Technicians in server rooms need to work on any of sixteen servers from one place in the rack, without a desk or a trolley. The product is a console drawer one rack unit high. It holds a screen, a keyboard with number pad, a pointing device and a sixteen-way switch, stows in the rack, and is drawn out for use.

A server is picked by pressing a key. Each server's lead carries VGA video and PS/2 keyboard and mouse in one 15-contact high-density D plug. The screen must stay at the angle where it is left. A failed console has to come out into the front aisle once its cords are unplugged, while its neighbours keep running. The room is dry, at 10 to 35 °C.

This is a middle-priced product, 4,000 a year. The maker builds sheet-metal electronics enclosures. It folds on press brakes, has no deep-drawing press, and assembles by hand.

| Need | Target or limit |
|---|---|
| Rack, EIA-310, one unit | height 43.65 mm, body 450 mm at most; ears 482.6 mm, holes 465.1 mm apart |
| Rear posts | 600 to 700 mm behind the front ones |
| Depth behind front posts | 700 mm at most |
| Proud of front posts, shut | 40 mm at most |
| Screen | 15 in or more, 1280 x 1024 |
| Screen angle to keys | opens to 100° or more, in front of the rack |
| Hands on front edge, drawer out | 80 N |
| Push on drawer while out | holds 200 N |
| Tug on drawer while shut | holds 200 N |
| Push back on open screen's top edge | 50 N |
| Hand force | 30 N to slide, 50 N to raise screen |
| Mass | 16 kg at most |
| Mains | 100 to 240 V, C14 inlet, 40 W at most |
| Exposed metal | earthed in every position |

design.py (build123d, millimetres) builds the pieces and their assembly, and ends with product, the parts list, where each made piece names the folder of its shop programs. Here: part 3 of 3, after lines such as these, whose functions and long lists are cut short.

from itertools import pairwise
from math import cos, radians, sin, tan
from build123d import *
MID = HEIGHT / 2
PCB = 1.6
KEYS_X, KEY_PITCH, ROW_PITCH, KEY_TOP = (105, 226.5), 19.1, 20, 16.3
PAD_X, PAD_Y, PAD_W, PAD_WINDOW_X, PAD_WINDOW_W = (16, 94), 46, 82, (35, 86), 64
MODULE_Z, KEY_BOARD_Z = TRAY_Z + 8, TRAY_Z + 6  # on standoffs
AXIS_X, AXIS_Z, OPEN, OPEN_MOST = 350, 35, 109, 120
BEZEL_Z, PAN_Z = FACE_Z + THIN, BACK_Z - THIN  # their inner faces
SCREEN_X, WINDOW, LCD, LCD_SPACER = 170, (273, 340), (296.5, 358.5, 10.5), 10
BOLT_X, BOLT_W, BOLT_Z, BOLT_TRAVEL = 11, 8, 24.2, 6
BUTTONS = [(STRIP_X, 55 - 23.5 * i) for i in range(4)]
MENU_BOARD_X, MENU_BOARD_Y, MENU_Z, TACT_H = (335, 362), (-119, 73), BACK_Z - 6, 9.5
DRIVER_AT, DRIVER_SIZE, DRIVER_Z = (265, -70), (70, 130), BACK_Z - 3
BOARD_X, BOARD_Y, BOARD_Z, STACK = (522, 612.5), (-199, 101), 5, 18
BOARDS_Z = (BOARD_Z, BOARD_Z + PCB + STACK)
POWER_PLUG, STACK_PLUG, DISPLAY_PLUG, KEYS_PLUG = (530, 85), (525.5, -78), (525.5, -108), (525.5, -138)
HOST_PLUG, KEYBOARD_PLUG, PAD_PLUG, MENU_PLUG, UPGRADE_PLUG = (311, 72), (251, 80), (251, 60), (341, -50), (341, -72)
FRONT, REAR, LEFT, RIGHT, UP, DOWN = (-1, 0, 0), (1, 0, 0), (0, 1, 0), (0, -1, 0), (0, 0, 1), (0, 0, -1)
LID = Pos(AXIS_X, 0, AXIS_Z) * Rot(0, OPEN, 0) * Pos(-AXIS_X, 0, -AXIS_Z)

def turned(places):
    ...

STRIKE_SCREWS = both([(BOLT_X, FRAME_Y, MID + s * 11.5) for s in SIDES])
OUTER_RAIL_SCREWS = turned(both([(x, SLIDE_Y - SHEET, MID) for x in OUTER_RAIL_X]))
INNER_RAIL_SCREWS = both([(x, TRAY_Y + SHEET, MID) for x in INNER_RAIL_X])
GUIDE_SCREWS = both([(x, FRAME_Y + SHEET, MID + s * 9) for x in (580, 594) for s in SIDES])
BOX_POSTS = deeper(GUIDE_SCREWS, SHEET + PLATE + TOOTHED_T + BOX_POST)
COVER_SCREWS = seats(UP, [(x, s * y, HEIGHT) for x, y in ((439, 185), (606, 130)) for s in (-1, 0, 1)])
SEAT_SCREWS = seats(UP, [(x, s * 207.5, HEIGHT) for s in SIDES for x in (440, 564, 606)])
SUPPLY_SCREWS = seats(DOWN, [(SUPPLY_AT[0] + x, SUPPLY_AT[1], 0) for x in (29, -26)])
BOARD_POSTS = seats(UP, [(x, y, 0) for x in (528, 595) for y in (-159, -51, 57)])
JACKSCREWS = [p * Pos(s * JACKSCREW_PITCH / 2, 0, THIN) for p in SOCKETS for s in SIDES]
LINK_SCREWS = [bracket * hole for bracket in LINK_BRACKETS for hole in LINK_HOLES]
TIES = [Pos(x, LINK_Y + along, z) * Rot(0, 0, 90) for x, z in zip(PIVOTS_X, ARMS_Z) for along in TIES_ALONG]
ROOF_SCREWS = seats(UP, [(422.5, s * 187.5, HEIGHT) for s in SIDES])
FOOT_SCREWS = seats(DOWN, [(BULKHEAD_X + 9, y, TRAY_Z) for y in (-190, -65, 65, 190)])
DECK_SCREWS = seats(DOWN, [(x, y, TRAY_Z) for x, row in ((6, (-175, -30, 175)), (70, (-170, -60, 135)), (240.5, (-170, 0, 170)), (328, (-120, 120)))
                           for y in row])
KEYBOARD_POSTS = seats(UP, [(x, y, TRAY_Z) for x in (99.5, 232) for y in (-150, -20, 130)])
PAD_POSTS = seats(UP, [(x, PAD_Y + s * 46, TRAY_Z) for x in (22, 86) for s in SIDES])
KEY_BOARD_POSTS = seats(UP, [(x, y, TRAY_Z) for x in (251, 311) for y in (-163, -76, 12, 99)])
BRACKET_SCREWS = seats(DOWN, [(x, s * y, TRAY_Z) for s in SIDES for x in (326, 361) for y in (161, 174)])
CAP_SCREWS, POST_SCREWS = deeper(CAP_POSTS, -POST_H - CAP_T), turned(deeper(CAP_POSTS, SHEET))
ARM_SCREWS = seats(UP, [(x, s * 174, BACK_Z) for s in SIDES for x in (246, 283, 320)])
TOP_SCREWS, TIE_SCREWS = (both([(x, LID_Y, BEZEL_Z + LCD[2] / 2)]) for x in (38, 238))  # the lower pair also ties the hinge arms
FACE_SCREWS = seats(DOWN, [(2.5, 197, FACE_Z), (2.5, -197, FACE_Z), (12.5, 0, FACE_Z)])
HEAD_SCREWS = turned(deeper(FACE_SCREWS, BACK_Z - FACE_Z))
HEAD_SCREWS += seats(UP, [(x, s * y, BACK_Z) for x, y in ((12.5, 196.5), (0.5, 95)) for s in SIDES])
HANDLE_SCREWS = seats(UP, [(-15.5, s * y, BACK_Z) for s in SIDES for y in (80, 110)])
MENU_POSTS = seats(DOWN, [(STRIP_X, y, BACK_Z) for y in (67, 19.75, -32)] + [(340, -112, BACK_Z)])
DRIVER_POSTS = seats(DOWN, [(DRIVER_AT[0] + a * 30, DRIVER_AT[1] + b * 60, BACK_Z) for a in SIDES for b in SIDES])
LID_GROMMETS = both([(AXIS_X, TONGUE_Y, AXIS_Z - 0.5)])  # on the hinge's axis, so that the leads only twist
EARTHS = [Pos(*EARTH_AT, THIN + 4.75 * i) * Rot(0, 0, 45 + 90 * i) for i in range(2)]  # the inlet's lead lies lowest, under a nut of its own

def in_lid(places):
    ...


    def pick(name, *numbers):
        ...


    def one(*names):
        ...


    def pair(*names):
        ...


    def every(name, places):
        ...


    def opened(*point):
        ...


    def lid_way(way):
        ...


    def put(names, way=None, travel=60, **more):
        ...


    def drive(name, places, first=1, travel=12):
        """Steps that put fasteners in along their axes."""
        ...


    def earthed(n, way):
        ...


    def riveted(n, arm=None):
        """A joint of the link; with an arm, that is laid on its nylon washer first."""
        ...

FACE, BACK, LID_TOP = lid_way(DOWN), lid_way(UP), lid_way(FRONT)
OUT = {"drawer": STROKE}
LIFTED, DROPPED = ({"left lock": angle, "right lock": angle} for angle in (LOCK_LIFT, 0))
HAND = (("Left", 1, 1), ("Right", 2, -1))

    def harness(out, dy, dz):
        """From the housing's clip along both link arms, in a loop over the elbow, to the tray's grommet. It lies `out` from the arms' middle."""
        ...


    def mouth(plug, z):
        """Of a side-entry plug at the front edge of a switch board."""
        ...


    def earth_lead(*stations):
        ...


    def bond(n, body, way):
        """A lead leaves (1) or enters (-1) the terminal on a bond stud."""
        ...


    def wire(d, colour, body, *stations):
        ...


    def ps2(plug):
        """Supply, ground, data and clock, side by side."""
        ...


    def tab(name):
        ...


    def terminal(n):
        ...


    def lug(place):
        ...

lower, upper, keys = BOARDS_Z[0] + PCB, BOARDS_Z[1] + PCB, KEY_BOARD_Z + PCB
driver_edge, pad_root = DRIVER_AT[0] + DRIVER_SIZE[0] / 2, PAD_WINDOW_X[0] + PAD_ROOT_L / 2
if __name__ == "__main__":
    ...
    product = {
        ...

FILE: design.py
        "cables": [
            *[wire(2.4, colour, "frame", (tab(pole), FRONT), (tab(f"{pole} in"), REAR)) for pole, colour in (("live", "brown"), ("neutral", "blue"))],
            *[wire(2.4, colour, "frame", (tab(f"{pole} out"), FRONT), (terminal(n), FRONT)) for n, (pole, colour) in enumerate((("live", "brown"), ("neutral", "blue")))],
            wire(2.4, "green", "frame", (tab("earth"), FRONT), (lug(EARTHS[0]), (-1, -1, 0))),
            wire(2.4, "green", "frame", (lug(EARTHS[1]), (-1, 1, 0)), (terminal(2), FRONT)),
            *[wire(2, colour, "frame", (terminal(n), REAR), ((552, 108, 35), RIGHT), ((POWER_PLUG[0], POWER_PLUG[1] + dy, upper), DOWN))
              for n, colour, dy in ((3, "black", 1.25), (4, "red", -1.25))],
            earth_lead(bond(1, "frame", 1), ["frame", (480, 60, MID), DOWN], bond(2, "frame", -1)),
            earth_lead(bond(3, "frame", 1), *harness(-3.4, 3, 0), ["tray", (359, -151, 15), (-0.3, 0.7, -1)], bond(4, "tray", -1)),
            earth_lead(bond(5, "tray", 1), ["tray", (358, 147, 11), (0, 1, 0.6)], ["tray", (355, 157, 24), UP],
                       ["lid", (LID * LID_GROMMETS[0]).position, RIGHT], bond(6, "lid", -1)),
            wire(2.4, "grey", "frame", (mouth(STACK_PLUG, upper), FRONT), ((BOARD_X[0] - 11, STACK_PLUG[1], BOARDS_Z[1] - 6), DOWN), (mouth(STACK_PLUG, lower), REAR)),
            {"d": 3, "finish": "black rubber", "through": [
                ["frame", mouth(KEYS_PLUG, upper), FRONT], *harness(-0.6, -3, 0), ["tray", (354, -153, 16), (-0.5, 1, -0.9)], ["tray", (337, -137, 5), (-1, 0.5, 0)],
                ["tray", (321, -118, 5), LEFT], ["tray", (325, HOST_PLUG[1] - 14, keys + 1.5), LEFT], ["tray", (*HOST_PLUG, keys + 1.5), FRONT]]},
            {"d": 4, "finish": "black rubber", "through": [
                ["frame", mouth(DISPLAY_PLUG, upper), FRONT], *harness(3, 0, 4.5), ["lid", (LID * LID_GROMMETS[1]).position, LEFT],
                ["lid", opened(332, -124, 37.5), LID_TOP], ["lid", opened(driver_edge, -118, 37.5), LID_TOP]]},
            # the upgrade lines branch off the display lead
            wire(1.5, "white", "lid", (opened(328, -124, 37.5), LID_TOP), (opened(323, -100, 35), LEFT), (opened(*UPGRADE_PLUG, MENU_Z - PCB - 1), lid_way(REAR))),
            wire(2, "white", "lid", (opened(*MENU_PLUG, MENU_Z - PCB - 1), LID_TOP), (opened(driver_edge, MENU_PLUG[1], 37.5), LID_TOP)),
            wire(2.5, "white", "lid", (opened(driver_edge - DRIVER_SIZE[0], DRIVER_AT[1], 37.5), LID_TOP), (opened(150, -40, BEZEL_Z + LCD[2] + 1), LID_TOP)),
            *[wire(0.9, colour, "tray", ((KEYS_X[1] + 9.5, y, MODULE_Z + 0.5), REAR), ((KEYBOARD_PLUG[0], y, keys + 1), REAR)) for colour, y in ps2(KEYBOARD_PLUG)],
            *[wire(0.9, colour, "tray", ((PAD_X[1] - 10, y, MODULE_Z), DOWN), ((PAD_X[1], y, 5), REAR), ((232, y, 5), REAR), ((242, y, keys + 1), REAR),
                   ((PAD_PLUG[0], y, keys + 1), REAR)) for colour, y in ps2(PAD_PLUG)],
        ],
        "order": [
            put(["Housing-1"]),
            *drive("Housing standoff", turned(BOX_POSTS), travel=20),
            put(every("Board standoff", BOARD_POSTS) + one("Earth stud", "Clip standoff") + pick("Bond stud", 2, 3), DOWN, 25), put(["Grommet-1"], FRONT),
            put(["Power supply-1"], UP), *drive("Supply screw", SUPPLY_SCREWS),
            put(one("Inlet", "Rocker"), REAR),
            *[step for n in (7, 8, 2, 3) for step in earthed(n, UP)],
            *drive("Frame washer", BOX_POSTS),
            *[step for side, n, s in HAND for step in (
                {"group": f"{side} side", "steps": [
                    put([f"Side frame-{n}"]), put([f"Guide-{n}"], (0, s, 0)), put([f"Strike-{n}"], (0, -s, 0)),
                    *drive("Strike screw", STRIKE_SCREWS[2 * n - 2:2 * n], 2 * n - 1),
                    put([f"Outer rail-{n}", f"Middle rail-{n}"], (0, -s, 0)), *drive("Outer rail screw", OUTER_RAIL_SCREWS[3 * n - 3:3 * n], 3 * n - 2, 15)]},
                put([f"@{side} side"], (0, s, 0)))],
            *drive("Guide screw", GUIDE_SCREWS),
            put(pair("Rear bracket"), REAR, 450),
            {"group": "lid", "steps": [
                put(["Lid pan-1"]), put(every("Controller standoff", DRIVER_POSTS) + every("Menu standoff", MENU_POSTS) + ["Bond stud-6"], BACK, 12),
                *earthed(6, FACE), *drive("Lid grommet", LID_GROMMETS, travel=60),
                put(one("Left hinge arm", "Right hinge arm", "Display controller", "Lid head", "Handle"), FACE),
                *drive("Arm screw", in_lid(ARM_SCREWS)), *drive("Back screw", in_lid(HEAD_SCREWS + HANDLE_SCREWS)), put(every("Controller screw", DRIVER_POSTS), FACE),
                {"group": "menu", "steps": [
                    put(["Menu board-1"]), *[put([f"Tactile switch-{n}", f"Switch plunger-{n}"], FACE) for n in range(1, 5)],
                    put(one("Upgrade switch", "Upgrade lever"), FACE), put(["Upgrade jack-1"], FACE)]},
                put(["@menu"], FACE), put(every("Menu screw", MENU_POSTS), FACE),
                *[step for side, n, s in HAND for step in (
                    {"group": f"{side} catch", "steps": [
                        put([f"Release-{n}"]), put([f"Catch spring-{n}"], (0, -s, 0)), put([f"Catch bolt-{n}"], FACE), put(pick("Bolt screw", 2 * n - 1, 2 * n), FACE)]},
                    put([f"@{side} catch"], FACE))],
                {"group": "panel", "steps": [put(["LCD-1"]), *drive("LCD washer", TOP_SCREWS), *drive("LCD spacer", TOP_SCREWS), *drive("Tie spacer", TIE_SCREWS)]},
                put(["@panel"], FACE), put(every("Menu button", BUTTONS), FACE), put(["Bezel-1"], FACE),
                *drive("Side screw", in_lid(TOP_SCREWS)), *drive("Tie screw", in_lid(TIE_SCREWS)),
                *drive("Face screw", in_lid(FACE_SCREWS)), put(["Menu strip-1"], FACE),
                *[step for side, n, s in HAND for step in (
                    {"group": f"{side} hinge", "steps": [
                        put([f"{side} hinge bracket-1"]), put([f"Lid stop-{n}"], (0, s, 0), 12), put([f"Hinge barrel-{n}", f"Hinge shaft-{n}"], (0, -s, 0)),
                        put(pick("Barrel screw", 2 * n - 1, 2 * n), (0, -s, 0))]},
                    {"put": [f"@{side} hinge"], "path": [[0, -s * 8, 0], [0, 0, -60]]}, put([f"Hinge nut-{n}"], (0, s, 0), 12))]]},
            {"group": "drawer", "steps": [
                put(["Tray-1"]), put(pair("Hinge doubler"), UP), put(one("Left wall", "Right wall"), UP), put(pair("Bumper"), UP),
                put(every("Module standoff", KEYBOARD_POSTS + PAD_POSTS) + every("Key board standoff", KEY_BOARD_POSTS) + pick("Bond stud", 4, 5), DOWN, 12),
                *earthed(4, UP), *earthed(5, UP),
                *[put([f"Inner rail-{n}", f"Lock lever-{n}"], (0, s, 0)) for _, n, s in HAND], *drive("Inner rail screw", INNER_RAIL_SCREWS),
                {"group": "touchpad", "steps": [put(["Touchpad-1"] + pair("Touchpad plunger")), put(["Touchpad surround-1"], UP)]},
                put(["@touchpad"], UP), put(one("Keyboard", "Port key board"), UP),
                put(every("Module screw", KEYBOARD_POSTS + PAD_POSTS) + every("Key board screw", KEY_BOARD_POSTS), UP),
                put(["Keymat-1"], UP), put(["Deck-1"], UP), *drive("Deck screw", DECK_SCREWS), put(["Port panel-1"], UP), put(["Lifting label-1"], FRONT),
                put(pair("Cover post"), UP), *drive("Post screw", POST_SCREWS),
                {"put": ["@lid"], "path": [[36, 0, 0], [0, 0, 80]]}, *drive("Bracket screw", BRACKET_SCREWS),
                {"put": one("Left hinge cover", "Right hinge cover"), "path": [[-45, 0, 0], [0, 0, 20], [-400, 0, 0]]}, *drive("Post screw", CAP_SCREWS, 3, 7),
                {"group": "link", "steps": [
                    put(["Link bracket-1"]), *riveted(1, "Link arm-1"), *riveted(3, "Link arm-2"),
                    put(["Link washer-2"], DOWN), put(["Link bracket-2"], FRONT), *riveted(2),
                    {"put": every("Cable tie", TIES), "in_place": "tied"},
                    put(["Rear cover-1"], FRONT, 80), *drive("Link screw", LINK_SCREWS[2:], 3), put(["Grommet-2"], FRONT)]},
                {"put": ["@link"], "path": [[20, 0, 0], [0, 0, 45], [150, 0, 0]]}, *drive("Rear cover screw", ROOF_SCREWS + FOOT_SCREWS)]},
            put(["@drawer"], FRONT, 620), {"put": pick("Link screw", 1, 2), "path": [[25, 0, 0], [0, 0, 30]]},  # before the boards, which would stand in the driver's way
            put(["Cable clip-1"], UP), put(["Clip screw-1"], UP),
            *[step for n in (1, 2) for step in (
                {"group": f"ports {n}", "steps": [put([f"Switch board-{n}"]), put(pick("Port socket", *range(8 * n - 7, 8 * n + 1)), UP)]},
                {"put": [f"@ports {n}"], "path": [[-22, 0, 0], [0, 0, 60]]},
                put(every(("Board spacer", "Board screw")[n - 1], BOARD_POSTS), UP))],
            *drive("Jackscrew", JACKSCREWS),
            {"group": "cover", "steps": [put(["Housing cover-1"]), put(["Bond stud-1"], UP), *earthed(1, DOWN)]},
            put(["@cover"], UP), *drive("Cover screw", COVER_SCREWS), *drive("Seat screw", SEAT_SCREWS),
        ],
        "show": [
            {"move": OUT | LIFTED, "seconds": 1},
            {"move": {"lid": -OPEN} | DROPPED, "seconds": 1},
            {"move": {"left catch": BOLT_TRAVEL, "right catch": BOLT_TRAVEL} | LIFTED, "seconds": 0.3},
            {"move": {"drawer": 0} | DROPPED, "seconds": 1},
            {"move": {"left catch": 0, "right catch": 0}, "seconds": 0.3},
            {"move": {"left catch": BOLT_TRAVEL, "right catch": BOLT_TRAVEL}, "seconds": 0.3},
            {"move": OUT | LIFTED, "seconds": 1},
            {"move": {"lid": 0, "left catch": 0, "right catch": 0} | DROPPED, "seconds": 1},
            {"move": {"power": 18, "button 4": 0.25}, "light": True, "seconds": 0.6},
        ],
        "carries": [{"on": ["Deck-1"], "newtons": 100}],
        "stands": False,
        "mounted": pair("Side frame", "Rear bracket"),
        "spec": {
            "mates": [["Side frame-1", "rack 19 1U"], ["Inlet-1", "C14"]],
            # both catches free the drawer for use; to swap the unit, its cords and front rack screws come out, and it slides off the rear brackets
            "swap": {"pull": FRONT, "grip": "Handle-1", "release": "left catch", "tools": True},
            "volts": 230, "watts": 30, "grams": 14000,  # it takes 100 to 240 V
        },
    }
